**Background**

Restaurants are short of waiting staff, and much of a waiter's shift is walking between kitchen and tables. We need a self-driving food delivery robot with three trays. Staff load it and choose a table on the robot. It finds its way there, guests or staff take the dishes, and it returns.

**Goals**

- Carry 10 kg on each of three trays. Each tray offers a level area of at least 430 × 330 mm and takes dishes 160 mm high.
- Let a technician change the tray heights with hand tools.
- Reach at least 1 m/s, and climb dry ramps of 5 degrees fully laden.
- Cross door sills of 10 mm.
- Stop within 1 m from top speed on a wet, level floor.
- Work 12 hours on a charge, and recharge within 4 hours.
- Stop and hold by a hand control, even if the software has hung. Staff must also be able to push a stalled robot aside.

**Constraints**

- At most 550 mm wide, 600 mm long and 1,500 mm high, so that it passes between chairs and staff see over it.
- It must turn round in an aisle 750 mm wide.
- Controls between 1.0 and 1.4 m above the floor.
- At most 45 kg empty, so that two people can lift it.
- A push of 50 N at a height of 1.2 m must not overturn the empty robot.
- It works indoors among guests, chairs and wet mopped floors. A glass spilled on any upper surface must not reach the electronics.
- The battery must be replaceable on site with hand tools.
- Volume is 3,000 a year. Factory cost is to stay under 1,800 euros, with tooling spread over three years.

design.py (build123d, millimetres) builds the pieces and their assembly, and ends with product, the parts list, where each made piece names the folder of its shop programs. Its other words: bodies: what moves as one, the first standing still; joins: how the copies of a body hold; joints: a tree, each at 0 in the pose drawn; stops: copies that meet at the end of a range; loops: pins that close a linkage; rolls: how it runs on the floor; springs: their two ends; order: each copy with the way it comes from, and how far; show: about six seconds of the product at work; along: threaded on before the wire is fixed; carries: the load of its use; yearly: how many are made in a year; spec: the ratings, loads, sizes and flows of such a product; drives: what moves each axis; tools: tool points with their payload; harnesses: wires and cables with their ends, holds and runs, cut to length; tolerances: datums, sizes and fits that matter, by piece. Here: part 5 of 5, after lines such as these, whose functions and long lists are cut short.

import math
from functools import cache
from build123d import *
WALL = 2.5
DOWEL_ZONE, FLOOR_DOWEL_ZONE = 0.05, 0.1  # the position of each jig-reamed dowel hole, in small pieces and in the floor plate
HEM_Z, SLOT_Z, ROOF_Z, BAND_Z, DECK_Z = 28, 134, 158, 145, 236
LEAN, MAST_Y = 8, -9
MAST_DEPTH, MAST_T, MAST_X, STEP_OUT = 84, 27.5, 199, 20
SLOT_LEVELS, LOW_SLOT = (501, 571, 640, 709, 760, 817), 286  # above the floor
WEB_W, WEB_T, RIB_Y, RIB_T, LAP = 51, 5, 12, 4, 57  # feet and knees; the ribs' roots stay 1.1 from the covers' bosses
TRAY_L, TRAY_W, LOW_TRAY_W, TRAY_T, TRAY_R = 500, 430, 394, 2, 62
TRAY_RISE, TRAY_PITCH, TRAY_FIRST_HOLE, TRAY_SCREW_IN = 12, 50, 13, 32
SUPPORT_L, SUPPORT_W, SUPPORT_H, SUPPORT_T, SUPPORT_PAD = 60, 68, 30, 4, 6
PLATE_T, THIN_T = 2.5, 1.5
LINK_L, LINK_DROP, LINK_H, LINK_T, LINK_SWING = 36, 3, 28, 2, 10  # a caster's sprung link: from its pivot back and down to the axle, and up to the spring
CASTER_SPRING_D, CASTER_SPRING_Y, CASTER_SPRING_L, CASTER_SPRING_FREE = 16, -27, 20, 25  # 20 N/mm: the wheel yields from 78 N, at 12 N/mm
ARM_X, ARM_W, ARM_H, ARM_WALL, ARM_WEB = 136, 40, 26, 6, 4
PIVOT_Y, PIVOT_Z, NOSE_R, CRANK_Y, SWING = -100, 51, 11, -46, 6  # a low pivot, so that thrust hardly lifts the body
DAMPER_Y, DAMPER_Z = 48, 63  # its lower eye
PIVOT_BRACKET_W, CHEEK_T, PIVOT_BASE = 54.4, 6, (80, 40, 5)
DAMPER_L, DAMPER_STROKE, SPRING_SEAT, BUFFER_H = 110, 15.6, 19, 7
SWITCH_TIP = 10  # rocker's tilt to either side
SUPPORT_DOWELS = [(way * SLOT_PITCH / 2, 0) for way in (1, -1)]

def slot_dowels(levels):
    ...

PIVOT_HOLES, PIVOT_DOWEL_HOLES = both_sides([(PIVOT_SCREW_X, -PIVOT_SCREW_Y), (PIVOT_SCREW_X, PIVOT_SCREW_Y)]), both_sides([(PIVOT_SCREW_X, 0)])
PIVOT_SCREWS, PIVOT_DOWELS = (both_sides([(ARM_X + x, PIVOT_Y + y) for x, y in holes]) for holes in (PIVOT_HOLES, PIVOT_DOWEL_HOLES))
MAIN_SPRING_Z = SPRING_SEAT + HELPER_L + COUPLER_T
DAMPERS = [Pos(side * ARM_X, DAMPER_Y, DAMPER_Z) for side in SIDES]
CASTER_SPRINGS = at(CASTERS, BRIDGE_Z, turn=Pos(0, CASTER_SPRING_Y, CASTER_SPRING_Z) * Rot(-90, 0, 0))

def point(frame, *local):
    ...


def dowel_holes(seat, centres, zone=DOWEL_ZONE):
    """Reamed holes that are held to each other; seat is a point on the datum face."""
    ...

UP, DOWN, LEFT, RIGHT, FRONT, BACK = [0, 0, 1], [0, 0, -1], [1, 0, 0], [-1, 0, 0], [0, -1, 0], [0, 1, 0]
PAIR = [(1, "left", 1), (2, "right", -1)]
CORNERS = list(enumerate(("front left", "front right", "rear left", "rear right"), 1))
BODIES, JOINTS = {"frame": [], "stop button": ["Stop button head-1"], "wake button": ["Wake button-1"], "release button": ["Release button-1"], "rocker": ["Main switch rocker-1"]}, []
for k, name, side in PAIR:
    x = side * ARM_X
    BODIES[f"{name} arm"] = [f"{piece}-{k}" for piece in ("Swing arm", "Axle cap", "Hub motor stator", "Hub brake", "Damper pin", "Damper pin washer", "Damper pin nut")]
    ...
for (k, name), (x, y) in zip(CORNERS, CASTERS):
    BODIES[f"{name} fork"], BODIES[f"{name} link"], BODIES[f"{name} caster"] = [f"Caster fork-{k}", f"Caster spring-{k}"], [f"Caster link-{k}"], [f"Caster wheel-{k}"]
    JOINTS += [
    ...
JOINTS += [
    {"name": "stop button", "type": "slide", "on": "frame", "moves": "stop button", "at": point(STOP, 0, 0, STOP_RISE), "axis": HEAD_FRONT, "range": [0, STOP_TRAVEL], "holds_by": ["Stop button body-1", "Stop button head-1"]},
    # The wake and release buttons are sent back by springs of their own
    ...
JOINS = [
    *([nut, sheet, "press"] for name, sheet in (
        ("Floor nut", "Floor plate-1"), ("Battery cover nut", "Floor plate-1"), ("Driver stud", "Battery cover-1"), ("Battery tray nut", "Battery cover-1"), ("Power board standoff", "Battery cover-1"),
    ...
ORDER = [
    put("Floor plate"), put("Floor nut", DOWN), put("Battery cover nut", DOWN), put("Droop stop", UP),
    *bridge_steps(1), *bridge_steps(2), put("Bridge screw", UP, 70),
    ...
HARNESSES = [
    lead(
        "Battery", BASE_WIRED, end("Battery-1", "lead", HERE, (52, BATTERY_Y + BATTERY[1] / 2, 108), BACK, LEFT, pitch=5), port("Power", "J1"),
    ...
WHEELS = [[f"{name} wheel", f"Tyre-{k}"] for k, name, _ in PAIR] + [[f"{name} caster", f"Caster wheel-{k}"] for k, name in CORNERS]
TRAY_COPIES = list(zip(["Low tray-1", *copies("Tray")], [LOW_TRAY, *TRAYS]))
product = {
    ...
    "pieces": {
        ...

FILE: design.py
        "Light board screw": {"bought": "TAPPING 2.9x9.5"},
        "Foot nut": {"bought": "CLINCH M6"},
        "Deck nut": {"bought": "CLINCH M4"},
        "Motion board standoff": {"bought": "STANDOFF M3x8"},
        "Motion board screw": {"bought": "ISO7045 M3x6"},

        "Camera bracket nut": {"bought": "CLINCH M4"},
        "Camera bracket screw": {"bought": "ISO4762 M4x8"},
        "Depth camera screw": {"bought": "ISO7045 M3x6"},
        "Foot screw": {"bought": "ISO4762 M6x14"},
        "Deck screw": {"bought": "ISO4762 M4x8"},
        "Band screw": {"bought": "TAPPING 3.5x13"},
        "Lid insert": {"bought": "INSERT M3x6"},
        "Lid screw": {"bought": "ISO10642 M3x8"},
        "Lower core screw": {"bought": "ISO10642 M4x10", "finish": "blackened steel"},
        "Upper core screw": {"bought": "ISO10642 M4x10", "finish": "blackened steel"},
        "Beam screw": {"bought": "ISO4762 M5x10"},
        "Neck bracket screw": {"bought": "ISO4762 M4x8"},
        "Neck nut": {"bought": "CLINCH M5"},
        "Neck screw": {"bought": "ISO7380 M5x8"},
        "Neck insert": {"bought": "INSERT M4x8"},
        "Neck tab screw": {"bought": "ISO4762 M4x10"},
        "Arch shell screw": {"bought": "ISO4762 M4x8", "finish": "blackened steel"},
        "Arch cap screw": {"bought": "TAPPING 3.5x25", "finish": "blackened steel"},
        "Ceiling camera screw": {"bought": "TAPPING 2.9x9.5"},
        "Head screw": {"bought": "TAPPING 3.5x13"},
        "Head inner screw": {"bought": "TAPPING 2.9x9.5"},
        "Support dowel": {"bought": "ISO2338 4x12"},
        "Support screw": {"bought": "ISO7380 M5x16", "finish": "blackened steel"},
        "Tray screw": {"bought": "ISO7380 M4x8", "finish": "blackened steel"},
    },
    "tolerances": {
        "Floor plate": dowel_holes((ARM_X, PIVOT_Y, PLATE_T), [(x, y, PLATE_T / 2) for x, y in PIVOT_DOWELS], FLOOR_DOWEL_ZONE),
        "Pivot bracket": dowel_holes((0, 0, 0), [(x, y, PIVOT_BASE[2] / 2) for x, y in PIVOT_DOWEL_HOLES]),
        "Tray support": dowel_holes((-SUPPORT_L / 2, 0, TRAY_RISE), [(0, y, z) for y, z in SUPPORT_DOWELS]),
        **{
            f"{name.capitalize()} foot": dowel_holes((side * (MAST_X + WALL), MAST_Y, DECK_Z), [(side * (MAST_X + WALL + WEB_T / 2), y, z) for y, z in slot_dowels([LOW_SLOT])])
            for _, name, side in PAIR
        },
    },
    "bodies": BODIES,
    "joins": JOINS,
    "joints": JOINTS,
    "loops": [{"between": [f"{name} damper rod", "frame"], "at": [side * ARM_X, DAMPER_Y, DAMPER_Z + DAMPER_L], "axis": LEFT} for _, name, side in PAIR],
    "stops": [
        *({"joint": f"{name} suspension", "at": -SWING, "between": [f"Swing arm-{k}", f"Droop stop-{k}"]} for k, name, _ in PAIR),
        *({"joint": f"{name} suspension", "at": SWING, "between": [f"Damper buffer-{k}", f"Damper body-{k}"]} for k, name, _ in PAIR),
        *({"joint": f"{name} link", "at": angle, "between": [f"Caster link-{k}", f"Caster fork-{k}"]} for k, name in CORNERS for angle in (0, LINK_SWING)),
    ],
    "springs": [
        *(
            {"copy": f"Damper spring-{k}", "from": [f"{name} damper", point(DAMPERS[k - 1], 0, 0, MAIN_SPRING_Z)], "to": [f"{name} damper rod", point(DAMPERS[k - 1], 0, 0, DAMPER_L - SPRING_SEAT)]}
            for k, name, _ in PAIR
        ),
        *({"copy": f"Caster spring-{k}", "from": [f"{name} fork", point(CASTER_SPRINGS[k - 1], 0, 0, 0)], "to": [f"{name} link", point(CASTER_SPRINGS[k - 1], 0, 0, CASTER_SPRING_L)]} for k, name in CORNERS),
    ],
    "drives": [{"joint": f"{name} wheel", "by": [f"Hub motor stator-{k}", f"Hub motor rotor-{k}"], "rated": 5, "peak": 12, "speed": 834, "brake": True} for k, name, _ in PAIR],
    "rolls": {"along": FRONT, "wheels": WHEELS},
    "tools": [{"on": copy, "at": point(place, 0, 0, TRAY_T), "payload_kg": 10} for copy, place in TRAY_COPIES],
    "carries": [{"on": [copy], "newtons": 100} for copy, _ in TRAY_COPIES],
    "harnesses": HARNESSES,
    "order": ORDER,
    "show": [
        {"move": {"main switch": 2 * SWITCH_TIP}, "seconds": 0.2},
        {"light": True, "seconds": 0.4},
        {"move": {"roll": 700}, "seconds": 2},
        {"move": {f"{name} suspension": SWING for _, name, _ in PAIR}, "seconds": 0.4},
        {"move": {f"{name} suspension": 0 for _, name, _ in PAIR}, "seconds": 0.4},
        {"move": {f"{name} swivel": 180 for _, name in CORNERS}, "seconds": 0.7},
        {"move": {"roll": 0}, "seconds": 2},
        {"move": {"stop button": 4}, "seconds": 0.3},
    ],
    "spec": {"size": [493, 526, 1320], "grams": 40000, "volts": 25.2, "run_hours": 12},  # 526 is the base; the top tray, set forward, adds 10
}
